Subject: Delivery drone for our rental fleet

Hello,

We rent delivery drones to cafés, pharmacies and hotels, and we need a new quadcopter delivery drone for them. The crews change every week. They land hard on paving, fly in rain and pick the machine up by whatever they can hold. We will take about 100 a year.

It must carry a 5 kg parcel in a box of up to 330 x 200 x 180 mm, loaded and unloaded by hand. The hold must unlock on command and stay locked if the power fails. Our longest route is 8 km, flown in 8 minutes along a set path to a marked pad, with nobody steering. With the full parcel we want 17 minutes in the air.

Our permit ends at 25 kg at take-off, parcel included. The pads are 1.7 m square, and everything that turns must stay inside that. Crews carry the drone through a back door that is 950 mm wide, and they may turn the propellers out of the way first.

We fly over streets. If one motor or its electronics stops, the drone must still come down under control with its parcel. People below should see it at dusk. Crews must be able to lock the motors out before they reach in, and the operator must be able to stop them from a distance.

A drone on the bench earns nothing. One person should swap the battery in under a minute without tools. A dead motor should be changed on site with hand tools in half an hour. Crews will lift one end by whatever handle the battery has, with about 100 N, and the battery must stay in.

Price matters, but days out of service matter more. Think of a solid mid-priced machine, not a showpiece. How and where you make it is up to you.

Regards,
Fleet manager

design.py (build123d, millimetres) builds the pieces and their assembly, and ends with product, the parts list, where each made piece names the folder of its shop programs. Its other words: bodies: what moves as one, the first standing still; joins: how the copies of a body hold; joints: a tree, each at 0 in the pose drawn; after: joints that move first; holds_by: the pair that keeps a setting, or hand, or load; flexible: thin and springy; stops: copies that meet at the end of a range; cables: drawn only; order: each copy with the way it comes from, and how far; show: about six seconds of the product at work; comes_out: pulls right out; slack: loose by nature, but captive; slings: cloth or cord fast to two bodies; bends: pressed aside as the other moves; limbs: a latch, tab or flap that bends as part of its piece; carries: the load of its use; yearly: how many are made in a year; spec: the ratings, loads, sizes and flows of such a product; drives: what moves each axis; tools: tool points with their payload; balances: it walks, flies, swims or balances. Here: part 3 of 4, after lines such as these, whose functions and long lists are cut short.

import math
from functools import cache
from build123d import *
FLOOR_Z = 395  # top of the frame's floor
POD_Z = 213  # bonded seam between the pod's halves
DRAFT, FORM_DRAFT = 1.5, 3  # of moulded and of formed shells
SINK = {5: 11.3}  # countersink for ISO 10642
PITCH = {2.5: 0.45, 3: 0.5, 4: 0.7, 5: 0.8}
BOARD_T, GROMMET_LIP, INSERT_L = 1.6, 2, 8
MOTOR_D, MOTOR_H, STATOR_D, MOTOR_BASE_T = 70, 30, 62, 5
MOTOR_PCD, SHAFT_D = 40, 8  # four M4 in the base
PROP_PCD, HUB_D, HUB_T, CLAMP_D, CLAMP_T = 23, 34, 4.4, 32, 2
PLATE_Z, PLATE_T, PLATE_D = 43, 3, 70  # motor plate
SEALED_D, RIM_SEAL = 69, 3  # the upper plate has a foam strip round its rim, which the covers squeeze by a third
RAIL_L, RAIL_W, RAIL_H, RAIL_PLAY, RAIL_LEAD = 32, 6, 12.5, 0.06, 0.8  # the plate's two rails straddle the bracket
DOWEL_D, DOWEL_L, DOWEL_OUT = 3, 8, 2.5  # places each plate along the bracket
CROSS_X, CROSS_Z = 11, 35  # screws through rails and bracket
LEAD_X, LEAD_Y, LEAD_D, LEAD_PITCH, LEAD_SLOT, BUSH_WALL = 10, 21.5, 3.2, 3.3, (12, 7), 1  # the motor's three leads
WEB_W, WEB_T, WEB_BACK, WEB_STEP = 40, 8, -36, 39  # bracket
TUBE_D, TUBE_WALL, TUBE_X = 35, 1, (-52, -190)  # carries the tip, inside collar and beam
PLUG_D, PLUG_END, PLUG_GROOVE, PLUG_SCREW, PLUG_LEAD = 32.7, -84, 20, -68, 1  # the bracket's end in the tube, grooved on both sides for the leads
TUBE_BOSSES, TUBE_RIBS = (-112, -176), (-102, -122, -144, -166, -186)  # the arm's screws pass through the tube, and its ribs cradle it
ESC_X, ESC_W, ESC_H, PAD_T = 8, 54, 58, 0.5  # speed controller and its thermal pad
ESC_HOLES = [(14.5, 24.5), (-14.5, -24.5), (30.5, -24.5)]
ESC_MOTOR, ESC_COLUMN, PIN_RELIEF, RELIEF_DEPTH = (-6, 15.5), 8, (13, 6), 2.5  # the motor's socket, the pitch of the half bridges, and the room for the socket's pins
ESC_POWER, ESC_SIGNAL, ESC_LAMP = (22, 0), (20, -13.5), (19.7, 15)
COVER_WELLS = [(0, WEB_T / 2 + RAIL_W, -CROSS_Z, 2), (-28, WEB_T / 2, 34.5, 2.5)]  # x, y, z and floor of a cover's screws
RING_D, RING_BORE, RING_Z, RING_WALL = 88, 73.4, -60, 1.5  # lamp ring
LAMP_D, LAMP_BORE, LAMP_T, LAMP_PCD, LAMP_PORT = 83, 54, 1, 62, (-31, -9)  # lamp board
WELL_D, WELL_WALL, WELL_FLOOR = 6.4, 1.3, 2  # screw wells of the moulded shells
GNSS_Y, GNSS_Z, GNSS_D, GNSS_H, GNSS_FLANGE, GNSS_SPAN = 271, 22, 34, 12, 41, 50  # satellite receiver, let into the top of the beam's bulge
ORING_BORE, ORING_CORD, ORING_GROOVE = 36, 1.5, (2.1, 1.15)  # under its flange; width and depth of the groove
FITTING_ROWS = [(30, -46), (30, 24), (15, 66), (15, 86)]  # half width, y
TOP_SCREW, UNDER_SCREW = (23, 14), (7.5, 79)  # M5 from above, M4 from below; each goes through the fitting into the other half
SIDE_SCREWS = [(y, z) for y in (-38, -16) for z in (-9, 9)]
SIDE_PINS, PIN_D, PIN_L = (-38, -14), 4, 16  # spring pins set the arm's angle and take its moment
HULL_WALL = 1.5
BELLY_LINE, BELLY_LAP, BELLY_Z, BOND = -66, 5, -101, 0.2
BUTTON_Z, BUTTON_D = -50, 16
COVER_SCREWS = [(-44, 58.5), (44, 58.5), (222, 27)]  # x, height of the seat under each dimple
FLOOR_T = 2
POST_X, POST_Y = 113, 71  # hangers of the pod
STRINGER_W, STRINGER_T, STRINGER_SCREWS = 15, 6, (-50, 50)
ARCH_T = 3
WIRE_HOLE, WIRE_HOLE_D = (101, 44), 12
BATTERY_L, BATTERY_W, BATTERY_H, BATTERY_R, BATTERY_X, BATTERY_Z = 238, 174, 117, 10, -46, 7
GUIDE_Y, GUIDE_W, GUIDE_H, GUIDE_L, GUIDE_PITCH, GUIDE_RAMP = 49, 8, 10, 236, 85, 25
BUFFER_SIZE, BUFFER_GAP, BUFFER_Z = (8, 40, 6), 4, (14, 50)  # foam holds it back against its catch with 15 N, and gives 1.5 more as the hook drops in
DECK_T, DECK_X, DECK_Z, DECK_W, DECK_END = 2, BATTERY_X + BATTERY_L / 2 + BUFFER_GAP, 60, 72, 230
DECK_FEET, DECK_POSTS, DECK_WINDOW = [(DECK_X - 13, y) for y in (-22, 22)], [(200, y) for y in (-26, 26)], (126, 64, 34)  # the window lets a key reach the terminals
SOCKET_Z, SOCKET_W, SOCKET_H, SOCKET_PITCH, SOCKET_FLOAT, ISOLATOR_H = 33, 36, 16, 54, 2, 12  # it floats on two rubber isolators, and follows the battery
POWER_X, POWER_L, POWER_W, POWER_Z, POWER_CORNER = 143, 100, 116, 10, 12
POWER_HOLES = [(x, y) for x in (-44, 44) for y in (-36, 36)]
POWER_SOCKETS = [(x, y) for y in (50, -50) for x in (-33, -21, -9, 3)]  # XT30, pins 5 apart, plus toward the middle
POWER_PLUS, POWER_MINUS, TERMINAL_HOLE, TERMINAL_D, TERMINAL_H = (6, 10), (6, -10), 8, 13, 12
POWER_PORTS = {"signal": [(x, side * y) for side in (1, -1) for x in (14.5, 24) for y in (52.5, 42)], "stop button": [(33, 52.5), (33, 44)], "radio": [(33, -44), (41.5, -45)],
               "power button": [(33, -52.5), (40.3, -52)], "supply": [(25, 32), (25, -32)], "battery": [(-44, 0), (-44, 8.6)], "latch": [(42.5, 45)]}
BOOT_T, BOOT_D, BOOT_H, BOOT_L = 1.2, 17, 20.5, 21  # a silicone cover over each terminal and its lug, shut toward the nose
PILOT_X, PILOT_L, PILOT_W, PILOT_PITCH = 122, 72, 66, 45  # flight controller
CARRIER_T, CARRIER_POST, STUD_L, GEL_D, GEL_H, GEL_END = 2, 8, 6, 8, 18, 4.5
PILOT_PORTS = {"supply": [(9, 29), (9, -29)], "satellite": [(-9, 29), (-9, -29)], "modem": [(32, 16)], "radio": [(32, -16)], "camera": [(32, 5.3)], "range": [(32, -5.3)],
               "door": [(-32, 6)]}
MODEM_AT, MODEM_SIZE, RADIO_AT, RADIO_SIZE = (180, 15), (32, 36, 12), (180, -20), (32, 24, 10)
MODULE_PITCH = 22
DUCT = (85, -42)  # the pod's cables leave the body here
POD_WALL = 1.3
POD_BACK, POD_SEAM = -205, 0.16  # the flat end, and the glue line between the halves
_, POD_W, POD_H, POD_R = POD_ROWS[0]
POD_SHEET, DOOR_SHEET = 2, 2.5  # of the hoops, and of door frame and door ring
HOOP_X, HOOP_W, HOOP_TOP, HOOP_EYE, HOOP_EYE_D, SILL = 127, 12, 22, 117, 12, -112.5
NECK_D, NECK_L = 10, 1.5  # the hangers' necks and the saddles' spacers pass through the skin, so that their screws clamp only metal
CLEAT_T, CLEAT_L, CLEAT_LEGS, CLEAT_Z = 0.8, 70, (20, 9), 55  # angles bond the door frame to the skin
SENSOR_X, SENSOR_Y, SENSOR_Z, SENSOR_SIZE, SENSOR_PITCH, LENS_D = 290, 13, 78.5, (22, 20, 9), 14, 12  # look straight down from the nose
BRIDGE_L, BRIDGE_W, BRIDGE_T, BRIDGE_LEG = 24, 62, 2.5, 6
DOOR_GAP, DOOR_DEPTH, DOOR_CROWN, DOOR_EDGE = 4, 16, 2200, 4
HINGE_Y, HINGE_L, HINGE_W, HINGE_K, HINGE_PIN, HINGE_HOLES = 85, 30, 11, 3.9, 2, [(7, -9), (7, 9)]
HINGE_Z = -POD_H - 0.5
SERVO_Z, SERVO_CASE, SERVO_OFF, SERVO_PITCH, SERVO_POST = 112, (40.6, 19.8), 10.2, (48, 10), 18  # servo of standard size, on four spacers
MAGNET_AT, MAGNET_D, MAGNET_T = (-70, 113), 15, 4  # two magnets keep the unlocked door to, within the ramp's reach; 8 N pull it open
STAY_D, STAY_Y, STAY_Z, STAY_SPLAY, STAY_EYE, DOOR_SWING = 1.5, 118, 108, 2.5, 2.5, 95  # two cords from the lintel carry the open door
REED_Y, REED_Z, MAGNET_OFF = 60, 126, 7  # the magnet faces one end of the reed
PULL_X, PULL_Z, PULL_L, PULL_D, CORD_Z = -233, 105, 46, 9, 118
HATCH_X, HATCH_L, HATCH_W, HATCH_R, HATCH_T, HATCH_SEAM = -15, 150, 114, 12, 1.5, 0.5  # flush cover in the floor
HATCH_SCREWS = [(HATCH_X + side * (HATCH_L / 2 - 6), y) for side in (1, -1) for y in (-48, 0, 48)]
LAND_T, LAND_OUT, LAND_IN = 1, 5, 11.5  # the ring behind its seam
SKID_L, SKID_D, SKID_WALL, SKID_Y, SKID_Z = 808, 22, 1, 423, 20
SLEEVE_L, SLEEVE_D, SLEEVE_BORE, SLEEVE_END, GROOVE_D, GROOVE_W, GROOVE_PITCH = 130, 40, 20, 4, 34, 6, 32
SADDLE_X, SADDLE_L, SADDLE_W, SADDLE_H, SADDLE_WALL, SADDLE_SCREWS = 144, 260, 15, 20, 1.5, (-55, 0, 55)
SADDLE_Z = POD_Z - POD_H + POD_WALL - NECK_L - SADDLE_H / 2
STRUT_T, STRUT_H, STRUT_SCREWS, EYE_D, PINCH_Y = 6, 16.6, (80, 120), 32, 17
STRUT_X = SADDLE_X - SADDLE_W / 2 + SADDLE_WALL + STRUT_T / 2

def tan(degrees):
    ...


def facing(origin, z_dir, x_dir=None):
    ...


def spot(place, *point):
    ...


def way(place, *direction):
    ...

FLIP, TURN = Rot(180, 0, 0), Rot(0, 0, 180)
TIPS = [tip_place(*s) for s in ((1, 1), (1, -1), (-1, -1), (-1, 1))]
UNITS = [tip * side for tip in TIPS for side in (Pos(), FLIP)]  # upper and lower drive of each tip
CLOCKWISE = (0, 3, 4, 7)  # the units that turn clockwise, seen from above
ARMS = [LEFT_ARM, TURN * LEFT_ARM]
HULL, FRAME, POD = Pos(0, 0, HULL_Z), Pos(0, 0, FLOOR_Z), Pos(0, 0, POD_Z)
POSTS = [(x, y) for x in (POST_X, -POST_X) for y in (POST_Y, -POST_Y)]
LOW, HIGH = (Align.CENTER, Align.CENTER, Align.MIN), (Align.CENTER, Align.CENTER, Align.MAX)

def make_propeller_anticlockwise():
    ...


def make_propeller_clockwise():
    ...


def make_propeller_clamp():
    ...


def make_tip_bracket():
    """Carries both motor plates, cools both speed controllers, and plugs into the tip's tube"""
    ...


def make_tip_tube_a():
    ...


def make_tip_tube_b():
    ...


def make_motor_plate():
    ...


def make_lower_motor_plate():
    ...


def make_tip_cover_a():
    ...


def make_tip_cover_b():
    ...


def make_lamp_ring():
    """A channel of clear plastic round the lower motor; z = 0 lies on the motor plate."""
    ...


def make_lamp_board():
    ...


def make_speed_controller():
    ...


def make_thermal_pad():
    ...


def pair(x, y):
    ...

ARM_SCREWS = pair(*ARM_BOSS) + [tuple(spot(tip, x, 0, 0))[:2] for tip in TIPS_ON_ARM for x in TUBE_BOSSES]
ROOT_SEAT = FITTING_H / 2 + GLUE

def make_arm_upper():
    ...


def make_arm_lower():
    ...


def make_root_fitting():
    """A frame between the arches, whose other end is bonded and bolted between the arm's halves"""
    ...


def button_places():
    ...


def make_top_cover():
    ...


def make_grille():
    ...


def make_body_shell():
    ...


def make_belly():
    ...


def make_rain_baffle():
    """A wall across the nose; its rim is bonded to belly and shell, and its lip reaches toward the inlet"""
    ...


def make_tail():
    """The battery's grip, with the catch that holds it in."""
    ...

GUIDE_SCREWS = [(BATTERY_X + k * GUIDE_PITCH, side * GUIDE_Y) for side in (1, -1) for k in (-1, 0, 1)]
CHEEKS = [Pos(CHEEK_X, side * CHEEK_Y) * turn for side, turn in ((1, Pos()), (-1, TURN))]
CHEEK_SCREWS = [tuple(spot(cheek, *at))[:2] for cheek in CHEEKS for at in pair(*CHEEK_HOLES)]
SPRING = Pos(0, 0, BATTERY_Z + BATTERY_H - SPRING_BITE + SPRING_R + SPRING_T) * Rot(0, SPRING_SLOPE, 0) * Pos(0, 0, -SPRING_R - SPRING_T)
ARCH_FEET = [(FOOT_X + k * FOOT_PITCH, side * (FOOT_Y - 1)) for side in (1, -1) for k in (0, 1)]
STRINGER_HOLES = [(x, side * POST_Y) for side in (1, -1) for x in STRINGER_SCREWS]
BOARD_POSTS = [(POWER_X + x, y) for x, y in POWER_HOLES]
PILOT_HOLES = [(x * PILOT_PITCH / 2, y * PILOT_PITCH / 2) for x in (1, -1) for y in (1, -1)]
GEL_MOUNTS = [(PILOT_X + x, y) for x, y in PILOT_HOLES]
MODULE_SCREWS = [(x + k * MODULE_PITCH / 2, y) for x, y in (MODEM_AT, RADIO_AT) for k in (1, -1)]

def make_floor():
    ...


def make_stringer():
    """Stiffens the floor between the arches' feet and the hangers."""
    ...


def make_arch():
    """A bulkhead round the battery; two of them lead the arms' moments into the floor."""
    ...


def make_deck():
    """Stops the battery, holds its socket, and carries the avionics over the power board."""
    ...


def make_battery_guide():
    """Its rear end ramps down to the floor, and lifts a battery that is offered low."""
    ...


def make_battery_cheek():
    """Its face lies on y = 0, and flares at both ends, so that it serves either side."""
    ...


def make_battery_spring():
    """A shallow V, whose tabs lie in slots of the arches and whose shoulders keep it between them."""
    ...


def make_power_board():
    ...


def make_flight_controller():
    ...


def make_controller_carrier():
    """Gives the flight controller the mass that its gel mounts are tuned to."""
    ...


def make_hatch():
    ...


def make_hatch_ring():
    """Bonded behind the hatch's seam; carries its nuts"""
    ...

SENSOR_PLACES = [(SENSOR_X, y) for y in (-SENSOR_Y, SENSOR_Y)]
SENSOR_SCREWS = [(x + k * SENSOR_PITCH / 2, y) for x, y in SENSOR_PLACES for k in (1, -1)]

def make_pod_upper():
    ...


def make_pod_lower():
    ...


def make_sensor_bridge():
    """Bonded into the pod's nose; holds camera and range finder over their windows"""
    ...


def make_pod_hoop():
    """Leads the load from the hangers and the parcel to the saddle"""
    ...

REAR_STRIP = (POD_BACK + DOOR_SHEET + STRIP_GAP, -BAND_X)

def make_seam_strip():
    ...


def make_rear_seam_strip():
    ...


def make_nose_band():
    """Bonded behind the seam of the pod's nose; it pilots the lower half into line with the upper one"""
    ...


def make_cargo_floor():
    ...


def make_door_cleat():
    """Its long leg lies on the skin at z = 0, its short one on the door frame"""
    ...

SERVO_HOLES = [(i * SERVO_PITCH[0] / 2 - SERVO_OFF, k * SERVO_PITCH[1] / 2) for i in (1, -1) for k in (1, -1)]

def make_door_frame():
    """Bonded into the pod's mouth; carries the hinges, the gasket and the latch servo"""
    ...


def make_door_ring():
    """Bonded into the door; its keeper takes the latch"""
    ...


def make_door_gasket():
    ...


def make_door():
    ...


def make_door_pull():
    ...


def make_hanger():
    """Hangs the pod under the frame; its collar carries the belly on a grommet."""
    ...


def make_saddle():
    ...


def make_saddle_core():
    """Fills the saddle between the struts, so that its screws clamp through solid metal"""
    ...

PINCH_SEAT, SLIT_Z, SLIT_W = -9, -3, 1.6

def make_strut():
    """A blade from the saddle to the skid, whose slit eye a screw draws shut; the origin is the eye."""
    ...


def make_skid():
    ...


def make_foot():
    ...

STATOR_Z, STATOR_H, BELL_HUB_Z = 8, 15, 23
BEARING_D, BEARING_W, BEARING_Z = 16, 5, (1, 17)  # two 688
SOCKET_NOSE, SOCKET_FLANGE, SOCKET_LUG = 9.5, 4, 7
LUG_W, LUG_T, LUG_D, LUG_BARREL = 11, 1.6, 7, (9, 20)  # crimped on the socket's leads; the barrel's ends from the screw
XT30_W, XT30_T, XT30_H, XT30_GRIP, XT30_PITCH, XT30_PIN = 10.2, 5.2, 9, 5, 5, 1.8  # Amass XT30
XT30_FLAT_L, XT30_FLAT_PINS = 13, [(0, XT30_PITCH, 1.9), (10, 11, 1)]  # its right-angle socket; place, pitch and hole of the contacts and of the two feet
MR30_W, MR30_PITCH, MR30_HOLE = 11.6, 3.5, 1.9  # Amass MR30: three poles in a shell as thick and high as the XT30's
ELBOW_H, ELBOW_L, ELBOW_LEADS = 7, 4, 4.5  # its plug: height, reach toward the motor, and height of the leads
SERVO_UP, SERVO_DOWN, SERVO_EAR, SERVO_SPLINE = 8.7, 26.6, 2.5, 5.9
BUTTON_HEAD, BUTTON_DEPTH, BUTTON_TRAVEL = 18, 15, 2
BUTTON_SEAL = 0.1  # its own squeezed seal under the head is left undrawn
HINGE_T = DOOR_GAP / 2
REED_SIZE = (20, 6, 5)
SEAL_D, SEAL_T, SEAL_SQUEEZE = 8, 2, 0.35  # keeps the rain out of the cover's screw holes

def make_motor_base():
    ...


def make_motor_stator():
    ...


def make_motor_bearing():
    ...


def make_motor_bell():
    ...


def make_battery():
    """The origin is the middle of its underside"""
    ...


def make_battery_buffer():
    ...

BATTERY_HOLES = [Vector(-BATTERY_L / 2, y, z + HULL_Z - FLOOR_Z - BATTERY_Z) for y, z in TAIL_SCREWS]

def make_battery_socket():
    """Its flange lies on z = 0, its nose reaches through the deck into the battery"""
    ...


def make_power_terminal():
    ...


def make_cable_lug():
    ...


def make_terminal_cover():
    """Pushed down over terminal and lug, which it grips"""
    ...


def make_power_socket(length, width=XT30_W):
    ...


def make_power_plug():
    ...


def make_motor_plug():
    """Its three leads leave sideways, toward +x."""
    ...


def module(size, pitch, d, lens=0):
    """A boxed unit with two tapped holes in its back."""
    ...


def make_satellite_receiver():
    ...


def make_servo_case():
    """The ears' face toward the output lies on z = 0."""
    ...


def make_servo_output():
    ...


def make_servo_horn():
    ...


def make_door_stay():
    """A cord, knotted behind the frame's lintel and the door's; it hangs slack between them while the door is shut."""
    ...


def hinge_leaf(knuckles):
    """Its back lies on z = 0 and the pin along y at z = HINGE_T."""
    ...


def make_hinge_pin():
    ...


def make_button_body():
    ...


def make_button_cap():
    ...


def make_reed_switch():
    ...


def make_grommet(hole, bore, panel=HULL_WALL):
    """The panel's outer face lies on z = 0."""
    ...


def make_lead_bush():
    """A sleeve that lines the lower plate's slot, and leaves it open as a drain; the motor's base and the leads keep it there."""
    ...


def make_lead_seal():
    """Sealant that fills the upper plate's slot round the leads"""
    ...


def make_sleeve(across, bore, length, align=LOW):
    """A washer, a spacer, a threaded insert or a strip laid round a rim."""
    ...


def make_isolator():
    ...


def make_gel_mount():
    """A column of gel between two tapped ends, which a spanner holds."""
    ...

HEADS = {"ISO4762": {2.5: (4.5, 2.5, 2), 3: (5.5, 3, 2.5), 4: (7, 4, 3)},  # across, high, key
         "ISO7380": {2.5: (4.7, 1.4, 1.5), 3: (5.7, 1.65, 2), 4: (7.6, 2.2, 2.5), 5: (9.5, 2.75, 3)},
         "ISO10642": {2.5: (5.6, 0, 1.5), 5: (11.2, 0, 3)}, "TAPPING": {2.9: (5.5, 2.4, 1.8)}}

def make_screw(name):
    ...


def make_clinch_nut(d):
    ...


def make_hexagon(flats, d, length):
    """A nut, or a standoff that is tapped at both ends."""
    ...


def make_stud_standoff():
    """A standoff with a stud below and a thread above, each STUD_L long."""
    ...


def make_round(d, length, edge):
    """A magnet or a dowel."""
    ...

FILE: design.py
def make_spring_pin():
    """ISO 8752; its slot faces -y."""
    with BuildPart() as part:
        Cylinder(PIN_D / 2, PIN_L, align=HIGH)
        chamfer(part.edges().filter_by(GeomType.CIRCLE), 0.75, 0.4)
        Hole(0.3 * PIN_D)
        Box(0.48, PIN_D, PIN_L, align=(Align.CENTER, Align.MAX, Align.MAX), mode=Mode.SUBTRACT)
    return part.part


def make_o_ring():
    with BuildPart() as part:
        Torus((ORING_BORE + ORING_CORD) / 2, ORING_CORD / 2)
    return part.part


# ================================================================ places
def on(place, points, z=0):
    return [place * Pos(x, y, z) for x, y in points]


def under(place, points, z=0):
    return [at * FLIP for at in on(place, points, z)]


def sunk(d):
    """How far a countersunk head lies below the face."""
    return (SINK[d] - HEADS["ISO10642"][d][0]) / 2


def ring(places, pcd, count, start=0):
    return [place * at for place in places for at in PolarLocations(pcd / 2, count, start).local_locations]


BOTH, BACK, AHEAD = (Pos(), TURN), (-1, 0, 0), (1, 0, 0)
PLATES = [unit * Pos(0, 0, PLATE_Z) for unit in UNITS]
MOTORS = [plate * Pos(0, 0, PLATE_T) for plate in PLATES]
CLAMPS = [motor * Pos(0, 0, MOTOR_H + HUB_T) for motor in MOTORS]
PROPS = [motor * Pos(0, 0, MOTOR_H + HUB_T / 2) * (FLIP * Rot(0, 0, 90) if k % 2 else Pos()) for k, motor in enumerate(MOTORS)]
ANTICLOCKWISE = [k for k in range(8) if k not in CLOCKWISE]
PADS = [unit * facing((0, WEB_T / 2, 0), (0, 1, 0), BACK) for unit in UNITS]
CONTROLLERS = [pad * Pos(0, 0, PAD_T) for pad in PADS]
FLAT_SOCKETS = [board * facing((*ESC_POWER, BOARD_T + XT30_T / 2), AHEAD, (0, 0, 1)) for board in CONTROLLERS]
FLAT_PLUGS = [socket * Pos(0, 0, XT30_FLAT_L) for socket in FLAT_SOCKETS]
MOTOR_SOCKETS = [board * Location((*ESC_MOTOR, BOARD_T), 90) for board in CONTROLLERS]
MOTOR_PLUGS = [socket * Pos(0, 0, XT30_H) for socket in MOTOR_SOCKETS]
RINGS = [tip * Pos(0, 0, -PLATE_Z) for tip in TIPS]
LAMPS = [at * Pos(0, 0, RING_WALL) for at in RINGS]
LIT = 1  # the front right lamp is red
RECEIVERS = [arm * Pos(0, GNSS_Y, GNSS_Z) for arm in ARMS]
SPRING_PINS = [arm * facing((m * side * (FITTING_ROWS[0][0] + ARCH_T), y, 0), (m * side, 0, 0), (0, 1, 0)) for m in (1, -1) for arm, side in zip(ARMS, (1, -1)) for y in SIDE_PINS]
ARCHES, HOOPS = [FRAME * turn for turn in BOTH], [POD * turn for turn in BOTH]
BATTERY, SOCKET = FRAME * Pos(BATTERY_X, 0, BATTERY_Z), FRAME * facing((DECK_X + DECK_T + ISOLATOR_H, 0, SOCKET_Z), AHEAD, (0, 1, 0))
SOCKET_HOLES = pair(SOCKET_PITCH / 2, 0)
POWER = FRAME * Pos(POWER_X, 0, POWER_Z)
PLUG_SOCKETS = [POWER * Location((x, y, BOARD_T), 180 * (y > 0)) for x, y in POWER_SOCKETS]
TERMINALS = on(POWER, (POWER_PLUS, POWER_MINUS), BOARD_T)
LUGS = [terminal * Pos(0, 0, TERMINAL_H) for terminal in TERMINALS]
DECK_TOP = DECK_Z + DECK_T
CARRIER, COVER_POST = FRAME * Pos(PILOT_X, 0, DECK_TOP + GEL_H), [(COVER_SCREWS[2][0], 0)]
PILOT = CARRIER * Pos(0, 0, CARRIER_T + CARRIER_POST)
MODEM, RADIO = on(FRAME, (MODEM_AT, RADIO_AT), DECK_TOP)
BUTTONS = [HULL * at * Pos(0, 0, BUTTON_SEAL) for at in button_places()]
STRIPS = [hoop * facing((0, POD_W - POD_WALL - BOND, 0), (0, -1, -tan(FORM_DRAFT)), BACK) for hoop in HOOPS]
REAR_STRIPS = [Pos(sum(REAR_STRIP) / 2, 0, 0) * strip for strip in STRIPS]
MOUTH, DOOR = POD * Pos(POD_BACK, 0, 0), POD * Pos(POD_BACK - DOOR_GAP, 0, 0)
HINGES = [MOUTH * facing((0, side * HINGE_Y, HINGE_Z), BACK, (0, 0, -1)) for side in (1, -1)]
DOOR_LEAVES = [hinge * Pos(0, 0, DOOR_GAP) * FLIP for hinge in HINGES]
SERVO = MOUTH * facing((DOOR_SHEET + SERVO_POST, 0, SERVO_Z), BACK, (0, 1, 0))
STAYS = [MOUTH * Pos(0, side * STAY_Y, STAY_Z) for side in (1, -1)]
REED, MAGNET = MOUTH * facing((DOOR_SHEET, REED_Y, REED_Z), AHEAD, (0, 1, 0)), DOOR * facing((-DOOR_SHEET, REED_Y + MAGNET_OFF, REED_Z), BACK)
CATCH_MAGNETS = [MOUTH * facing((DOOR_SHEET, *MAGNET_AT), BACK), DOOR * facing((-DOOR_SHEET, *MAGNET_AT), AHEAD)]
CLEAT_SEATS = [((0, side * (POD_H - POD_WALL - BOND)), (0, 0, -side)) for side in (1, -1)] + [
    ((side * (POD_W - POD_WALL - BOND - CLEAT_Z * tan(FORM_DRAFT)), level * CLEAT_Z), (0, -side, -level * tan(FORM_DRAFT))) for level in (1, -1) for side in (1, -1)]
CLEATS = [MOUTH * facing((DOOR_SHEET + 2 * CLEAT_T, *at), inward, Vector(BACK).cross(Vector(inward))) for at, inward in CLEAT_SEATS]
HATCH = POD * FLIP * Pos(0, 0, POD_H - HATCH_T)
SENSORS = on(POD * FLIP, SENSOR_PLACES, SENSOR_Z)
PULL = POD * Pos(PULL_X, 0, PULL_Z)
SADDLES = [turn * Pos(SADDLE_X, 0, SADDLE_Z) for turn in BOTH]
STRUTS = [turn * facing((STRUT_X, side * SKID_Y, SKID_Z), (side, 0, 0), (0, side, 0)) for turn in BOTH for side in (1, -1)]
FEET = [turn * Pos(SKID_L / 2 + SLEEVE_END - SLEEVE_L / 2, side * SKID_Y, SKID_Z) for turn in BOTH for side in (1, -1)]
SADDLE_HOLES = [(SADDLE_X, y) for y in SADDLE_SCREWS]
FOOT_NUTS = [at for arch in ARCHES for at in on(arch, ARCH_FEET, ARCH_T)] + under(FRAME, DECK_FEET, -FLOOR_T)
SADDLE_NUTS = [at for hoop in HOOPS for at in on(hoop, SADDLE_HOLES, POD_WALL + POD_SHEET - POD_H)]
COVER_NUTS = under(HULL, [(x, 0) for x, _ in COVER_SCREWS[1::-1]], COVER_SCREWS[0][1] - ARCH_T)
SEALS = [HULL * Pos(x, 0, z + HULL_WALL - SEAL_SQUEEZE) for x, z in COVER_SCREWS]

SCREWS = {
    "Motor screw": ("ISO7380 M4x8", [at * FLIP for at in ring(PLATES, MOTOR_PCD, 4, 45)]),
    "Propeller screw": ("ISO4762 M3x12", [at * Pos(0, 0, CLAMP_T) for at in ring(CLAMPS, PROP_PCD, 4, 45)]),
    "Cross screw": ("ISO4762 M3x20", [unit * facing((x, -WEB_T / 2 - RAIL_W, CROSS_Z), (0, -1, 0)) for unit in UNITS for x in (CROSS_X, -CROSS_X)]),
    "Controller screw": ("ISO4762 M2.5x8", [at for board in CONTROLLERS for at in on(board, ESC_HOLES, BOARD_T)]),
    "Lamp screw": ("ISO7380 M2.5x6", [at * Pos(0, 0, LAMP_T) for at in ring(LAMPS, LAMP_PCD, 3)]),
    "Tip cover screw": ("ISO7380 M3x6", [tip * facing((x, side * (y + floor), z), (0, side, 0)) for tip in TIPS for side in (1, -1) for x, y, z, floor in COVER_WELLS]),

    "Tongue screw": ("ISO7380 M4x8", [tip * facing((PLUG_SCREW, 0, side * TUBE_D / 2), (0, 0, side)) for tip in TIPS for side in (1, -1)]),
    "Arm screw": ("TAPPING 2.9x13", [at for arm in ARMS for at in on(arm, ARM_SCREWS, WELL_FLOOR)]),
    "Receiver screw": ("TAPPING 2.9x9.5", [at for puck in RECEIVERS for at in on(puck, pair(GNSS_SPAN / 2, 0), 2)]),
    "Upper root screw": ("ISO7380 M5x40", [at for arm in ARMS for at in on(arm, pair(*TOP_SCREW), ROOT_SEAT + WELL_FLOOR)]),
    "Lower root screw": ("ISO7380 M4x40", [at for arm in ARMS for at in under(arm, pair(*UNDER_SCREW), -ROOT_SEAT - WELL_FLOOR)]),
    "Arch screw": ("ISO7380 M4x10", [arm * facing((m * (FITTING_ROWS[0][0] + ARCH_T), y, z), (m, 0, 0)) for arm in ARMS for m in (1, -1) for y, z in SIDE_SCREWS]),
    "Foot screw": ("ISO7380 M4x8", [at for arch in ARCHES for at in under(arch, ARCH_FEET, -FLOOR_T)]),
    "Deck screw": ("ISO7380 M4x6", on(FRAME, DECK_FEET, DECK_T)),
    "Guide screw": ("ISO7380 M3x10", under(FRAME, GUIDE_SCREWS, -FLOOR_T)),
    "Cheek screw": ("TAPPING 2.9x9.5", under(FRAME, CHEEK_SCREWS, -FLOOR_T)),
    "Standoff screw": ("ISO7380 M3x6", under(FRAME, BOARD_POSTS + DECK_POSTS, -FLOOR_T) + on(POWER, POWER_HOLES, BOARD_T) + on(FRAME, DECK_POSTS, DECK_TOP)),
    "Avionics screw": ("ISO7380 M3x6", under(SOCKET, SOCKET_HOLES, -ISOLATOR_H - DECK_T) + under(FRAME, GEL_MOUNTS + MODULE_SCREWS + COVER_POST, DECK_Z)
                       + on(PILOT, PILOT_HOLES, BOARD_T)),
    "Socket screw": ("ISO7380 M3x8", on(SOCKET, SOCKET_HOLES, SOCKET_FLANGE)),
    "Terminal screw": ("ISO7380 M5x10", [lug * Pos(0, 0, LUG_T) for lug in LUGS]),
    "Hatch screw": ("ISO7380 M3x6", on(HATCH, HATCH_SCREWS, HATCH_T)),
    "Sensor screw": ("ISO7380 M2.5x6", under(POD * FLIP, SENSOR_SCREWS, SENSOR_Z - BRIDGE_T)),
    "Top cover screw": ("ISO7380 M3x8", [at * Pos(0, 0, SEAL_T) for at in SEALS]),
    "Tail screw": ("ISO4762 M4x12", [BATTERY * facing(at - (3, 0, 0), BACK) for at in BATTERY_HOLES]),
    "Lower hanger screw": ("ISO7380 M5x12", under(POD, POSTS, POD_H - POD_WALL - POD_SHEET)),
    "Stringer screw": ("ISO7380 M4x8", under(FRAME, STRINGER_HOLES, -FLOOR_T)),
    "Upper hanger screw": ("ISO10642 M5x16", on(FRAME, POSTS, STRINGER_T - sunk(5))),
    "Saddle screw": ("ISO7380 M4x30", [at for turn in BOTH for at in under(turn, SADDLE_HOLES, SADDLE_Z - SADDLE_H / 2)]),
    "Strut screw": ("ISO7380 M4x8", [saddle * facing((-SADDLE_W / 2, side * y, 0), BACK) for saddle in SADDLES for side in (1, -1) for y in STRUT_SCREWS]),
    "Pinch screw": ("ISO4762 M3x14", [strut * facing((-PINCH_Y, PINCH_SEAT, 0), (0, -1, 0)) for strut in STRUTS]),
    "Hinge screw": ("ISO10642 M2.5x5", [at for leaf in HINGES + DOOR_LEAVES for at in on(leaf, [(-x, y) for x, y in HINGE_HOLES], HINGE_T)]),
    "Servo screw": ("ISO7380 M3x6", on(SERVO, SERVO_HOLES, SERVO_POST + DOOR_SHEET) + under(SERVO, SERVO_HOLES, -SERVO_EAR)),
}


def copies(places, piece):
    return [place * piece for place in places]


def screws(name):
    size, places = SCREWS[name]
    return copies(places, make_screw(size))


# ================================================================ harness
def cable(d, colour, start, points, end, body="frame"):
    """A lead through the points, leaving and arriving in the given directions."""
    points = [Vector(p) for p in points]
    ways = [Vector(start)] + [(c - b).normalized() * (b - a).length + (b - a).normalized() * (c - b).length for a, b, c in zip(points, points[1:], points[2:])] + [Vector(end)]
    return {"d": d, "finish": f"{colour} rubber",
            "through": [[body, [round(v, 2) for v in p], [round(v, 3) for v in w.normalized()]] for p, w in zip(points, ways)]}


UP, DOWN = Vector(0, 0, 1), Vector(0, 0, -1)
PORT_H, LANE_Y, SIGNAL_LANE, WIRE_PITCH = BOARD_T + 4.5, 9, -7.3, 3.6
FRONT_WAY = [(76, -35), (52, -13), (46, 14), (40, 45), (34, 80), (34, 120), (50, 163), (88, 202), (135, 231)]  # the bundle's middle, in the arm
REAR_WAY = FRONT_WAY[:4] + [(33, 78), (20, 110), (-6, 135), (-42, 160), (-88, 202), (-135, 231)]


def arm_way(tip, column, level):
    """From inside the body through the stem and one branch of an arm to a tip."""
    side = 1 if tip in (0, 3) else -1
    arm, rows = ARMS[side < 0], FRONT_WAY if tip < 2 else REAR_WAY
    shift = (column - 1.5) * WIRE_PITCH
    normals = [Vector(c[1] - a[1], a[0] - c[0]).normalized() for a, c in zip(rows[:1] + rows, rows[1:] + rows[-1:])]
    return [spot(arm, side * (x + shift * n.X), y + shift * n.Y, level) for (x, y), n in zip(rows, normals)]


def port(board, at, high=PORT_H):
    return spot(board, *at, high)


def arm_lead(d, colour, k, start, column, level, lane, ends, end):
    """From the power board through the arm and the tip's tube to speed controller k."""
    inner = arm_way(k // 2, column, level)
    rise = Vector(0.8 * start.X + 0.2 * inner[0].X, 0.75 * start.Y + 0.25 * inner[0].Y, 0.3 * start.Z + 0.7 * inner[0].Z)
    lanes = [spot(UNITS[k], x, LANE_Y, lane) for x in (TUBE_X[1] - 8, TUBE_BOSSES[1], TUBE_BOSSES[0], TUBE_X[0])]
    return cable(d, colour, UP, [start, rise, *inner, *lanes, *ends], way(UNITS[k], *end))


def harness():
    leads = [cable(6, colour, AHEAD, [spot(SOCKET, y, 0, SOCKET_LUG), spot(lug, -LUG_BARREL[1], 0, LUG_D / 2)], AHEAD)
             for colour, (_, y), lug in zip(("red", "black"), (POWER_PLUS, POWER_MINUS), LUGS)]
    for y, socket in zip((-1.2, 1.2), POWER_PORTS["battery"]):  # two flat cables
        leads.append(cable(1, "grey", AHEAD, [spot(SOCKET, y, 0, SOCKET_LUG), spot(SOCKET, 1.5 * y, -7, SOCKET_LUG + 7), port(POWER, socket)], DOWN))
    for k, (unit, board) in enumerate(zip(UNITS, CONTROLLERS)):
        tip, lower = divmod(k, 2)
        left, front = tip in (0, 3), tip < 2
        outlet = 4 * (not left) + 2 * front + lower
        for pole, colour in enumerate(("red", "black")):
            pin = (0.5 - pole) * XT30_PITCH
            leads.append(arm_lead(3.2, colour, k, spot(PLUG_SOCKETS[outlet], 0, pin, XT30_H + XT30_GRIP), 2 * front + pole, 4 - 8 * lower, pin,
                                  [spot(FLAT_PLUGS[k], 0, -pin, XT30_GRIP)], AHEAD))
        over = [spot(unit, x, y, SIGNAL_LANE) for x, y in ((-36, LANE_Y + 1), (-25, LANE_Y + 7))]
        leads.append(arm_lead(2, "grey", k, port(POWER, POWER_PORTS["signal"][outlet]), 2 * front + lower, 0, SIGNAL_LANE, [*over, port(board, ESC_SIGNAL)], (0, -1, 0)))
        for n in (1, 0, -1):  # the plug pulls out toward the leads' slot, so they are slackest as it comes free
            run = [spot(unit, LEAD_X + n * LEAD_PITCH, LEAD_Y, z) for z in (PLATE_Z + PLATE_T + STATOR_Z - 1.5, PLATE_Z, CROSS_Z)]
            leads.append(cable(LEAD_D, "black", way(unit, 0, 0, -1), [*run, spot(MOTOR_PLUGS[k], ELBOW_L, n * MR30_PITCH, ELBOW_LEADS)], way(unit, 0, 0, -1)))
        if lower:
            leads.append(cable(1.8, "grey", way(unit, 0, 1, 0), [port(board, ESC_LAMP), spot(unit, -22, 17, 25), port(LAMPS[tip], LAMP_PORT, LAMP_T + 2)], way(unit, 0, 0, 1)))
    for n, side in enumerate((1, -1)):
        def at(x, y, z):
            return spot(FRAME, x, side * y, z)

        stem = arm_way(n, 4, 0)[:-1]
        beam = [spot(ARMS[n], side * x, y, 2) for x, y in ((97, 225), (80, 245), (50, 254), (18, GNSS_Y - 4))] + [spot(RECEIVERS[n], 0, 0, -GNSS_H)]
        leads.append(cable(2, "grey", UP, [port(PILOT, PILOT_PORTS["satellite"][n]), at(106, 50, 110), *stem, *beam], way(ARMS[n], 0, 0, 1)))
        leads.append(cable(3.5, "grey", UP, [port(POWER, POWER_PORTS["supply"][n]), at(166, 40, 42), at(168, 46, 70), at(162, 46, 100), at(146, 38, 115), port(PILOT, PILOT_PORTS["supply"][n])], DOWN))
        sockets = POWER_PORTS[("stop button", "power button")[n]]
        for channel, socket in enumerate(sockets):
            rise = 2.2 * (channel - (len(sockets) - 1) / 2)
            run = [at(x, y, z + rise) for x, y, z in ((12, 95, 44), (31, *WIRE_HOLE), (80, 94, 20), (150, 70, 32))]
            leads.append(cable(2, "grey", way(BUTTONS[1 - n], 0, 0, -1), [spot(BUTTONS[1 - n], rise, 0, -BUTTON_DEPTH), *run, port(POWER, socket)], DOWN))
        x, y = POWER_PORTS["radio"][n]
        leads.append(cable(2, "yellow", (0, -1, 0), [spot(RADIO, -4 * side, -RADIO_SIZE[1] / 2, 5), spot(POWER, x, y, 46), port(POWER, (x, y))], DOWN))
        unit, size, name = ((MODEM, MODEM_SIZE, "modem"), (RADIO, RADIO_SIZE, "radio"))[n]
        leads.append(cable(2, "grey", UP, [port(PILOT, PILOT_PORTS[name][0]), at(167, 16, 106), spot(unit, -2, 0, size[2])], DOWN))
        beside = side * 1.3  # the pod's four cables lie side by side in the grommets
        nose = [spot(SENSORS[n], -SENSOR_SIZE[0] / 2, 0, 5)] + [spot(POD, x, y, z + beside) for x, y, z in (
            (255, 40, -92), (205, 112, -88), (160, 130, 0), (150, 112, 100), (150, 66, HOOP_EYE), (HOOP_X + 10, -DUCT[1], HOOP_EYE), (HOOP_X - 10, -DUCT[1], HOOP_EYE),
            (DUCT[0] + 4, 10, HOOP_EYE), (DUCT[0] + 1.3, DUCT[1] + 16, HOOP_EYE))]
        mouth = ([spot(SERVO, SERVO_CASE[0] / 2 - SERVO_OFF, 0, -SERVO_DOWN), spot(MOUTH, 52, 18, SERVO_Z + 4), spot(MOUTH, 56, -20, HOOP_EYE + 2)],
                 [spot(REED, -REED_SIZE[0] / 2, 0, REED_SIZE[2] / 2), spot(MOUTH, 20, REED_Y - 26, REED_Z + 1), spot(MOUTH, 52, -18, REED_Z)])[n]
        mouth += [spot(POD, x, DUCT[1] + beside, HOOP_EYE) for x in (-HOOP_X - 10, -HOOP_X + 10, DUCT[0] - 16)]
        aloft = [(*DUCT, 86)]
        for start, run, dx, over, socket in (
                (BACK, nose, 1.3, aloft + [(104, -20, 118), (140, 4 * side, 118)], port(PILOT, PILOT_PORTS[("camera", "range")[n]][0])),
                ((0, side, 0), mouth, -1.3, ([(90, -42, 30), (120, -34, 36), (172, -22, 34), (186, 20, 34)], aloft + [(85, -18, 110)])[n],
                 (port(POWER, POWER_PORTS["latch"][0]), port(PILOT, PILOT_PORTS["door"][0]))[n])):
            shaft = [(DUCT[0] + dx, DUCT[1] + beside, z) for z in (POD_Z + POD_H - 3, POD_Z + POD_H + 10, FLOOR_Z - 14, FLOOR_Z + 4)]
            leads.append(cable(2.5, "grey", start, [*run, *shaft, *[spot(FRAME, x + dx, y + beside, z) for x, y, z in over], socket], DOWN))
    cord = cable(1.5, "black", BACK, [spot(DOOR, 6 - DOOR_DEPTH, 0, CORD_Z), spot(PULL, 0, 0, 2), spot(PULL, 0, 0, -10)], DOWN, "door")
    cord["through"][-1][0] = "pull"
    return [*leads, cord]


# ================================================================ order of assembly
def names(name, picks):
    return [f"{name}-{k + 1}" for k in (range(picks) if isinstance(picks, int) else picks)]


def put(what, origin=None, travel=30):
    return {"put": [what] if isinstance(what, str) else what, **({} if origin is None else {"from": list(origin), "travel": travel})}


def drive_in(name, picks=None):
    """One step for each direction that these screws come from."""
    size, places = SCREWS[name]
    ways = {}
    for k in range(len(places)) if picks is None else picks:
        ways.setdefault(tuple(round(v, 5) + 0.0 for v in way(places[k], 0, 0, 1)), []).append(k)
    return [put(names(name, ks), origin, float(size.split("x")[1]) + 2) for origin, ks in ways.items()]


def share(k, count):
    return range(k * count, (k + 1) * count)


def group(name, *steps):
    return {"group": name, "steps": list(steps)}


def lens(tip):
    return "Red lamp ring-1" if tip == LIT else f"Lamp ring-{tip + (tip < LIT)}"


def blade(k):
    return f"Clockwise propeller-{CLOCKWISE.index(k) + 1}" if k in CLOCKWISE else f"Anticlockwise propeller-{ANTICLOCKWISE.index(k) + 1}"


def drive_group(k):
    """A motor on its plate, which is changed as one; its leads get their plug on the bench."""
    out, n, tip = way(UNITS[k], 0, 0, 1), k + 1, k // 2
    motor = [put([f"Motor base-{n}", f"Motor stator-{n}", f"Motor bell-{n}", *names("Motor bearing", share(k, 2))], out), *drive_in("Motor screw", share(k, 4))]
    if k % 2:
        return group(f"drive {n}", put(f"Lower motor plate-{tip + 1}"), put(f"Lead bush-{tip + 1}", out, 10), *motor,
                     put(lens(tip), -out, 60), put(f"Lamp board-{tip + 1}", -out), *drive_in("Lamp screw", share(tip, 3)))
    return group(f"drive {n}", put(f"Motor plate-{tip + 1}"), put(f"Rim seal-{tip + 1}", out, 10), *motor, {"put": [f"Lead seal-{tip + 1}"], "in_place": "poured"})


def tube(tip):
    return f"Tip tube {'AB'[tip % 2]}-{tip // 2 + 1}"


def stub_group(tip):
    return group(f"stub {tip + 1}", put(f"Tip bracket-{tip + 1}"), *[put(f"Plate dowel-{k + 1}", way(UNITS[k], 0, 0, 1), 10) for k in share(tip, 2)],
                 put(tube(tip), way(TIPS[tip], -1, 0, 0), 40), *drive_in("Tongue screw", share(tip, 2)))


def tip_steps(tip):
    steps, side = [], way(TIPS[tip], 0, 1, 0)
    for k in share(tip, 2):
        face = way(UNITS[k], 0, 1, 0)
        steps += [put(f"Thermal pad-{k + 1}", face), put(f"@controller {k + 1}", face), *drive_in("Controller screw", share(k, 3)),
                  put(f"Controller plug-{k + 1}", way(UNITS[k], -1, 0, 0), 6), put(f"@drive {k + 1}", way(UNITS[k], 0, 0, 1), 50), *drive_in("Cross screw", share(k, 2)),
                  put(f"Motor plug-{k + 1}", face, 6)]
    return [*steps, put(f"Tip cover A-{tip + 1}", side, 60), put(f"Tip cover B-{tip + 1}", -side, 60), *drive_in("Tip cover screw", share(tip, 4))]


ARM_TIPS = ((0, 3), (1, 2))


def arm_group(k):
    """The harness is threaded through both tubes and laid into the open lower half with them; its plugs hang out at the root and at the brackets."""
    up, n = way(ARMS[k], 0, 0, 1), k + 1
    return group(f"arm {n}", put(f"Arm lower-{n}"), put(names("Lower insert", share(k, 2)), up, 12), put(f"Root fitting-{n}", up, 50),
                 *[put(f"@stub {tip + 1}", up, 50) for tip in ARM_TIPS[k]], put(f"@lid {n}", up, 50),
                 *drive_in("Arm screw", share(k, len(ARM_SCREWS))), *drive_in("Upper root screw", share(k, 2)), *drive_in("Lower root screw", share(k, 2)),
                 put(f"Receiver seal-{n}", up), put(f"Satellite receiver-{n}", up), *drive_in("Receiver screw", share(k, 2)), *[step for tip in ARM_TIPS[k] for step in tip_steps(tip)])


def order():
    return [
        *map(drive_group, range(8)), *map(stub_group, range(4)),
        *[group(f"controller {k + 1}", put(f"Speed controller-{k + 1}"), put([f"Controller socket-{k + 1}", f"Motor socket-{k + 1}"], way(unit, 0, 1, 0), 10)) for k, unit in enumerate(UNITS)],
        *[group(f"lid {k + 1}", put(f"Arm upper-{k + 1}"), put(names("Upper insert", share(k, 2)), way(arm, 0, 0, -1), 12)) for k, arm in enumerate(ARMS)],
        *map(arm_group, range(2)),
        *[group(f"arch {k + 1}", put(f"Arch-{k + 1}"), put(names("Foot nut", share(k, 4)), UP, 10), put(f"Cover nut-{k + 1}", DOWN, 10)) for k in range(2)],
        group("yoke", put("@arch 1"), put(names("Arch grommet", 2), AHEAD, 10), put("@arm 1", BACK, 70), put("@arm 2", BACK, 70), put("Battery spring-1", BACK), put("@arch 2", BACK),
              put(names("Arch pin", range(4)), AHEAD, 18), put(names("Arch pin", range(4, 8)), BACK, 18), *drive_in("Arch screw")),
        group("deck", put("Deck-1"), put(names("Battery buffer", 2), BACK, 10), put(names("Isolator", 2), AHEAD),
              put([*names("Gel mount", 4), "Modem-1", "Backup radio-1", "Long standoff-3"], UP), *drive_in("Avionics screw", range(11)),
              put("Battery socket-1", AHEAD), *drive_in("Socket screw")),
        group("power", put("Power board-1"), put(names("Power socket", 8) + names("Power terminal", 2), UP)),
        group("tub", put("Body shell-1"), put("Grille-1", AHEAD), put("Belly-1", UP, 110), put("Rain baffle-1", UP, 130),
              put(names("Hanger grommet", 4), UP, 10), put("Cable grommet-1", DOWN, 10),
              *[step for k, at in enumerate(BUTTONS) for step in (put([f"Button body-{k + 1}", f"Button cap-{k + 1}"], way(at, 0, 0, 1)), put(f"Button nut-{k + 1}", way(at, 0, 0, -1)))]),
        group("door", put("Door ring-1"), put(names("Door leaf", 2), AHEAD), *drive_in("Hinge screw", range(4, 8)), put(["Magnet-1", "Catch magnet-2"], BACK), put("Door-1", BACK),
              put("Door pull-1", BACK)),
        group("servo", put(["Servo case-1", "Servo output-1"]), put("Servo horn-1", BACK)),
        group("mouth", put("Door frame-1"), put(["Gasket-1", *names("Frame leaf", 2)], BACK), *drive_in("Hinge screw", range(4)),
              put(["Reed switch-1", "Catch magnet-1", *names("Door cleat", range(1, 6)), *names("Servo spacer", 4)], AHEAD),
              *drive_in("Servo screw", range(4)), put("@door", BACK, 40), put(names("Hinge pin", 2), (0, 1, 0), 35), put("@servo", UP, 50), *drive_in("Servo screw", range(4, 8)),
              put("Door cleat-1", UP), {"put": names("Door stay", 2), "in_place": "tied"}),
        group("sensors", put("Sensor bridge-1"), put(["Camera-1", "Range finder-1"], DOWN), *drive_in("Sensor screw")),
        group("hatch ring", put("Hatch ring-1"), put(names("Hatch nut", 6), UP, 8)),
        group("pod lower", put("Pod lower-1"), put("@sensors", UP, 100), put("@hatch ring", UP, 140), put("Hatch-1", DOWN), *drive_in("Hatch screw")),
        *[group(f"hoop {k + 1}", put(f"Pod hoop-{k + 1}"), put(names("Saddle nut", share(k, 3)), UP, 8), put(f"Hoop grommet-{k + 1}", AHEAD, 10)) for k in range(2)],
        *[group(f"bow {k + 1}", put(f"Saddle-{k + 1}"), put(f"Saddle core-{k + 1}", (0, 1, 0), 210),
                *[put(f"Strut-{n + 1}", way(STRUTS[n], 1, 0, 0), 70) for n in share(k, 2)], *drive_in("Strut screw", share(k, 4))) for k in range(2)],
        group("pod", put("Pod upper-1"), put("Cable grommet-2", DOWN, 10), put("@hoop 1", DOWN, 280), put("@hoop 2", DOWN, 280),
              put(names("Hanger", 4), UP), *drive_in("Lower hanger screw"),
              put([*names("Seam strip", 2), *names("Rear seam strip", 2), "Nose band-1"], DOWN, 150), put("@mouth", BACK, 70),
              {"put": ["Cargo floor-1"], "path": [[0, 0, 2], [380, 0, 0]]}, put("@pod lower", DOWN, 150), put(names("Saddle spacer", 6), DOWN, 10), put("@bow 1", DOWN), put("@bow 2", DOWN),
              *drive_in("Saddle screw"), put(names("Skid", 2), AHEAD, 600), *drive_in("Pinch screw"), put(names("Foot", (0, 1)), AHEAD, 140), put(names("Foot", (2, 3)), BACK, 140)),
        group("battery", put("Battery-1"), put("Tail-1", BACK), *drive_in("Tail screw")),
        put("Floor-1"), put(names("Foot nut", (8, 9)), DOWN, 10),
        put([*names("Stringer", 2), *names("Battery guide", 2), *names("Battery cheek", 2), *names("Short standoff", 4), *names("Long standoff", 2)], UP),
        *drive_in("Stringer screw"), *drive_in("Guide screw"), *drive_in("Cheek screw"), *drive_in("Standoff screw", range(6)),
        put("@yoke", UP), *drive_in("Foot screw"), put("@power", UP), *drive_in("Standoff screw", range(6, 10)),
        put(names("Power plug", 8), UP, 10), put("@deck", UP, 80), *drive_in("Standoff screw", (10, 11)), *drive_in("Deck screw"),
        put(names("Cable lug", 2), UP, 10), *drive_in("Terminal screw"),
        *[{"put": [f"Terminal cover-{k + 1}"], "path": [[0, 0, BOOT_H], [0, side * POWER_W, 0]]} for k, side in enumerate((1, -1))],
        put("Controller carrier-1", UP), put(names("Carrier standoff", 4), UP, 10), put("Flight controller-1", UP), *drive_in("Avionics screw", range(11, 15)),
        put("@tub", DOWN, 120), put("@pod", DOWN), *drive_in("Upper hanger screw"),
        put("@battery", BACK, 260), put("Top cover-1", UP, 80), put(names("Sealing washer", 3), UP, 10), *drive_in("Top cover screw"),
        *[step for k, unit in enumerate(UNITS) for step in (put(blade(k), way(unit, 0, 0, 1)), put(f"Propeller clamp-{k + 1}", way(unit, 0, 0, 1)), *drive_in("Propeller screw", share(k, 4)))],
    ]


if __name__ == "__main__":
    assembly = Compound(children=[
        FRAME * make_floor(),  # Floor-1
        *copies(ARCHES, make_arch()),  # Arch
        *copies(ARMS, make_root_fitting()),  # Root fitting
        *copies(SPRING_PINS, make_spring_pin()),  # Arch pin
        FRAME * make_deck(),  # Deck-1
        *copies(on(FRAME, [(BATTERY_X, GUIDE_Y), (BATTERY_X, -GUIDE_Y)]), make_battery_guide()),  # Battery guide
        *copies([FRAME * cheek for cheek in CHEEKS], make_battery_cheek()),  # Battery cheek
        FRAME * SPRING * make_battery_spring(),  # Battery spring-1
        *copies([FRAME * facing((DECK_X, 0, z), BACK, UP) for z in BUFFER_Z], make_battery_buffer()),  # Battery buffer
        HULL * make_top_cover(),  # Top cover-1
        HULL * make_body_shell(),  # Body shell-1
        HULL * make_grille(),  # Grille-1
        HULL * make_belly(),  # Belly-1
        HULL * make_rain_baffle(),  # Rain baffle-1
        HULL * make_tail(),  # Tail-1
        *copies(ARMS, make_arm_upper()),  # Arm upper
        *copies(ARMS, make_arm_lower()),  # Arm lower
        *copies([at for arm in ARMS for at in under(arm, pair(*UNDER_SCREW), ROOT_SEAT)], make_sleeve(5, 4, INSERT_L, HIGH)),  # Upper insert
        *copies([at for arm in ARMS for at in on(arm, pair(*TOP_SCREW), -ROOT_SEAT)], make_sleeve(6, 5, INSERT_L, HIGH)),  # Lower insert
        *copies(TIPS[0::2], make_tip_tube_a()),  # Tip tube A
        *copies(TIPS[1::2], make_tip_tube_b()),  # Tip tube B
        *copies([tip * Rot(90, 0, 0) for tip in TIPS], make_tip_bracket()),  # Tip bracket
        *copies([plate * Pos(0, 0, DOWEL_OUT - DOWEL_L) for plate in PLATES], make_round(DOWEL_D, DOWEL_L, 0.3)),  # Plate dowel
        *copies(PLATES[0::2], make_motor_plate()),  # Motor plate
        *copies(PLATES[1::2], make_lower_motor_plate()),  # Lower motor plate
        *copies(PLATES[0::2], make_sleeve(SEALED_D + 2 * RIM_SEAL, SEALED_D, PLATE_T)),  # Rim seal
        *copies(TIPS, make_tip_cover_a()),  # Tip cover A
        *copies(TIPS, make_tip_cover_b()),  # Tip cover B
        RINGS[LIT] * make_lamp_ring(),  # Red lamp ring-1
        *copies(RINGS[:LIT] + RINGS[LIT + 1:], make_lamp_ring()),  # Lamp ring
        *copies(LAMPS, make_lamp_board()),  # Lamp board
        *copies(PADS, make_thermal_pad()),  # Thermal pad
        *copies(CONTROLLERS, make_speed_controller()),  # Speed controller
        *copies(FLAT_SOCKETS, make_power_socket(XT30_FLAT_L)),  # Controller socket
        *copies(FLAT_PLUGS, make_power_plug()),  # Controller plug
        *copies(MOTOR_SOCKETS, make_power_socket(XT30_H, MR30_W)),  # Motor socket
        *copies(MOTOR_PLUGS, make_motor_plug()),  # Motor plug
        *copies(MOTORS, make_motor_base()),  # Motor base
        *copies(MOTORS, make_motor_stator()),  # Motor stator
        *copies([motor * Pos(0, 0, z) for motor in MOTORS for z in BEARING_Z], make_motor_bearing()),  # Motor bearing
        *copies(MOTORS, make_motor_bell()),  # Motor bell
        *copies([PROPS[k] for k in CLOCKWISE], make_propeller_clockwise()),  # Clockwise propeller
        *copies([PROPS[k] for k in ANTICLOCKWISE], make_propeller_anticlockwise()),  # Anticlockwise propeller
        *copies(CLAMPS, make_propeller_clamp()),  # Propeller clamp
        *copies(RECEIVERS, make_satellite_receiver()),  # Satellite receiver
        *copies([puck * Pos(0, 0, ORING_GROOVE[1] / 2) for puck in RECEIVERS], make_o_ring()),  # Receiver seal
        BATTERY * make_battery(),  # Battery-1
        SOCKET * make_battery_socket(),  # Battery socket-1
        POWER * make_power_board(),  # Power board-1
        *copies(PLUG_SOCKETS, make_power_socket(XT30_H)),  # Power socket
        *copies([at * Pos(0, 0, XT30_H) for at in PLUG_SOCKETS], make_power_plug()),  # Power plug
        *copies(TERMINALS, make_power_terminal()),  # Power terminal
        *copies(LUGS, make_cable_lug()),  # Cable lug
        *copies(TERMINALS, make_terminal_cover()),  # Terminal cover
        PILOT * make_flight_controller(),  # Flight controller-1
        CARRIER * make_controller_carrier(),  # Controller carrier-1
        *copies(on(CARRIER, PILOT_HOLES, CARRIER_T), make_stud_standoff()),  # Carrier standoff
        *copies(on(FRAME, GEL_MOUNTS, DECK_TOP), make_gel_mount()),  # Gel mount
        *copies(on(SOCKET, SOCKET_HOLES, -ISOLATOR_H), make_isolator()),  # Isolator
        MODEM * module(MODEM_SIZE, MODULE_PITCH, 3),  # Modem-1
        RADIO * module(RADIO_SIZE, MODULE_PITCH, 3),  # Backup radio-1
        SENSORS[0] * module(SENSOR_SIZE, SENSOR_PITCH, 2.5, 3),  # Camera-1
        SENSORS[1] * module(SENSOR_SIZE, SENSOR_PITCH, 2.5, 3),  # Range finder-1
        *copies(BUTTONS, make_button_body()),  # Button body
        *copies(BUTTONS, make_button_cap()),  # Button cap
        *copies([at * Pos(0, 0, -BUTTON_SEAL - HULL_WALL - 0.2) * FLIP for at in BUTTONS], make_hexagon(BUTTON_HEAD, BUTTON_D, 3)),  # Button nut
        *copies(on(FRAME, BOARD_POSTS), make_hexagon(5.5, 3, POWER_Z)),  # Short standoff
        *copies(on(FRAME, DECK_POSTS) + on(FRAME, COVER_POST, DECK_TOP), make_hexagon(5.5, 3, DECK_Z)),  # Long standoff
        *copies(FOOT_NUTS, make_clinch_nut(4)),  # Foot nut
        *copies(SADDLE_NUTS, make_clinch_nut(4)),  # Saddle nut

        *copies(COVER_NUTS, make_clinch_nut(3)),  # Cover nut
        *copies(under(HATCH, HATCH_SCREWS, -LAND_T), make_clinch_nut(3)),  # Hatch nut
        *copies(under(HULL, POSTS, BELLY_Z), make_grommet(14, 10)),  # Hanger grommet
        *copies(under(HULL, [DUCT], BELLY_Z) + on(POD, [DUCT], POD_H), make_grommet(10, 7)),  # Cable grommet
        *copies([hoop * facing((HOOP_X, -DUCT[1], HOOP_EYE), BACK) for hoop in HOOPS], make_grommet(HOOP_EYE_D, 8, POD_SHEET)),  # Hoop grommet
        *copies([FRAME * facing((FITTING_ROWS[0][0], side * WIRE_HOLE[0], WIRE_HOLE[1]), BACK) for side in (1, -1)], make_grommet(WIRE_HOLE_D, 8, ARCH_T)),  # Arch grommet
        *copies([plate * Pos(LEAD_X, LEAD_Y, 0) for plate in PLATES[1::2]], make_lead_bush()),  # Lead bush
        *copies([plate * Pos(LEAD_X, LEAD_Y, 0) for plate in PLATES[0::2]], make_lead_seal()),  # Lead seal
        *copies(on(POD, POSTS, POD_H - POD_WALL), make_hanger()),  # Hanger
        POD * make_pod_upper(),  # Pod upper-1
        POD * FLIP * make_pod_lower(),  # Pod lower-1
        HATCH * make_hatch(),  # Hatch-1
        HATCH * make_hatch_ring(),  # Hatch ring-1
        POD * FLIP * make_sensor_bridge(),  # Sensor bridge-1
        *copies(SEALS, make_sleeve(SEAL_D, 3.1, SEAL_T)),  # Sealing washer
        *copies(on(FRAME, [(0, POST_Y), (0, -POST_Y)]), make_stringer()),  # Stringer
        *copies(HOOPS, make_pod_hoop()),  # Pod hoop
        *copies(STRIPS, make_seam_strip()),  # Seam strip
        *copies(REAR_STRIPS, make_rear_seam_strip()),  # Rear seam strip
        POD * make_nose_band(),  # Nose band-1
        POD * Pos(0, 0, SILL) * make_cargo_floor(),  # Cargo floor-1
        MOUTH * make_door_frame(),  # Door frame-1
        *copies(CLEATS, make_door_cleat()),  # Door cleat
        MOUTH * make_door_gasket(),  # Gasket-1
        DOOR * make_door_ring(),  # Door ring-1
        DOOR * make_door(),  # Door-1
        PULL * make_door_pull(),  # Door pull-1
        *copies(HINGES, hinge_leaf((-1, 1))),  # Frame leaf
        *copies(DOOR_LEAVES, hinge_leaf((0,))),  # Door leaf
        *copies([hinge * Pos(0, 0, HINGE_T) for hinge in HINGES], make_hinge_pin()),  # Hinge pin
        SERVO * make_servo_case(),  # Servo case-1
        SERVO * make_servo_output(),  # Servo output-1
        SERVO * make_servo_horn(),  # Servo horn-1
        *copies(on(SERVO, SERVO_HOLES), make_hexagon(5.5, 3, SERVO_POST)),  # Servo spacer
        *copies(STAYS, make_door_stay()),  # Door stay
        REED * make_reed_switch(),  # Reed switch-1
        MAGNET * make_round(6, 3, 0.2),  # Magnet-1
        *copies(CATCH_MAGNETS, make_round(MAGNET_D, MAGNET_T, 0.2)),  # Catch magnet
        *copies(SADDLES, make_saddle()),  # Saddle
        *copies(SADDLES, make_saddle_core()),  # Saddle core
        *copies([at for turn in BOTH for at in on(turn, SADDLE_HOLES, SADDLE_Z + SADDLE_H / 2)], make_sleeve(NECK_D, 4.3, NECK_L)),  # Saddle spacer
        *copies(STRUTS, make_strut()),  # Strut
        *copies([Pos(0, side * SKID_Y, SKID_Z) for side in (1, -1)], make_skid()),  # Skid
        *copies(FEET, make_foot()),  # Foot
        *screws("Motor screw"),  # Motor screw
        *screws("Propeller screw"),  # Propeller screw
        *screws("Cross screw"),  # Cross screw
        *screws("Controller screw"),  # Controller screw
        *screws("Lamp screw"),  # Lamp screw
        *screws("Tip cover screw"),  # Tip cover screw
        *screws("Tongue screw"),  # Tongue screw
        *screws("Arm screw"),  # Arm screw
        *screws("Receiver screw"),  # Receiver screw
        *screws("Upper root screw"),  # Upper root screw
        *screws("Lower root screw"),  # Lower root screw
        *screws("Arch screw"),  # Arch screw
        *screws("Foot screw"),  # Foot screw
        *screws("Deck screw"),  # Deck screw
        *screws("Guide screw"),  # Guide screw
        *screws("Cheek screw"),  # Cheek screw
        *screws("Standoff screw"),  # Standoff screw
        *screws("Avionics screw"),  # Avionics screw
        *screws("Socket screw"),  # Socket screw
        *screws("Terminal screw"),  # Terminal screw
        *screws("Hatch screw"),  # Hatch screw
        *screws("Sensor screw"),  # Sensor screw
        *screws("Top cover screw"),  # Top cover screw
        *screws("Tail screw"),  # Tail screw
        *screws("Stringer screw"),  # Stringer screw
        *screws("Upper hanger screw"),  # Upper hanger screw
        *screws("Lower hanger screw"),  # Lower hanger screw
        *screws("Saddle screw"),  # Saddle screw
        *screws("Strut screw"),  # Strut screw
        *screws("Pinch screw"),  # Pinch screw
        *screws("Hinge screw"),  # Hinge screw
        *screws("Servo screw"),  # Servo screw
    ])

WHITE, BLACK = "#e8eae8", "#1c1d1f"
MOTOR = "brushless outrunner motor 6215, 130 KV, 44 V 900 W, two 688 bearings, shaft 8"
HOBBY_SERVO = "standard servo 40.6 x 19.8 x 37.8 with steel horn, steel gears, two ball bearings, 6 V 2 N m"
PROPELLER = "carbon propeller 26 x 8.5 inch, balanced, hub for four M3 on 23 round an 8 pilot"
HINGE = "loose-pin butt hinge 30 x 22, stainless"
BUTTON = "panel push button 16 mm, latching, flush, short body, two changeover contacts 3 A"


def made(folder, material, finish):
    return {"folder": folder, "material": material, "finish": finish}


def unit(name, material, finish, grams, threads=()):
    return {"bought": name, "material": material, "finish": finish, "grams": grams, **({"threads": list(threads)} if threads else {})}


def grommet(hole, bore, panel, grams):
    return {**unit(f"rubber grommet for a {hole} mm hole, {hole} x {bore}, {panel} mm panel", "rubber", "black rubber", grams), "flexible": True}


def tapped(d, points, depth, along=UP, pitch=None):
    return [{"male": False, "d": d, "pitch": pitch or PITCH[d], "from": list(Vector(p)), "to": list(Vector(p) + Vector(along) * depth)} for p in points]


def both_ends(length, depth):
    return tapped(3, [(0, 0, 0)], depth) + tapped(3, [(0, 0, length)], depth, DOWN)


HINGE_AT = list(spot(MOUTH, -HINGE_T, 0, HINGE_Z))
ROTORS = [f"{end} {side} {level} rotor" for end, side in (("front", "left"), ("front", "right"), ("rear", "right"), ("rear", "left")) for level in ("upper", "lower")]
SPIN = {name: -1 if k in CLOCKWISE else 1 for k, name in enumerate(ROTORS)}

product = {
    "name": "Parcel multirotor",
    "yearly": 100,
    "pieces": {
        "Floor": made("floor", "aluminium 6061-T6", "aluminium"),
        "Stringer": made("stringer", "aluminium 7075-T6", "clear anodised"),
        "Arch": made("arch", "aluminium 5052-H32", "aluminium"),
        "Root fitting": made("root_fitting", "aluminium 6061-T6", "clear anodised"),
        "Deck": made("deck", "aluminium 5052-H32", "aluminium"),
        "Battery guide": made("battery_guide", "acetal (POM)", "white plastic"),
        "Battery cheek": made("battery_cheek", "PA12", "white plastic"),
        "Battery spring": {**made("battery_spring", "stainless spring steel 301", "stainless steel"), "flexible": True},
        "Grille": made("grille", "PA12", f"{BLACK} plastic"),
        "Top cover": made("top_cover", "ASA", f"{WHITE} plastic"),
        "Body shell": made("body_shell", "ASA", f"{WHITE} plastic"),
        "Belly": made("belly", "ASA", f"{BLACK} plastic"),
        "Rain baffle": made("rain_baffle", "PA12", f"{BLACK} plastic"),
        "Tail": made("tail", "PA12", f"{WHITE} paint"),
        "Arm upper": made("arm_upper", "PA6-GF30", f"{WHITE} paint"),
        "Arm lower": made("arm_lower", "PA6-GF30", f"{WHITE} paint"),
        "Tip tube A": made("tip_tube_a", "aluminium 6061-T6", "clear anodised"),
        "Tip tube B": made("tip_tube_b", "aluminium 6061-T6", "clear anodised"),
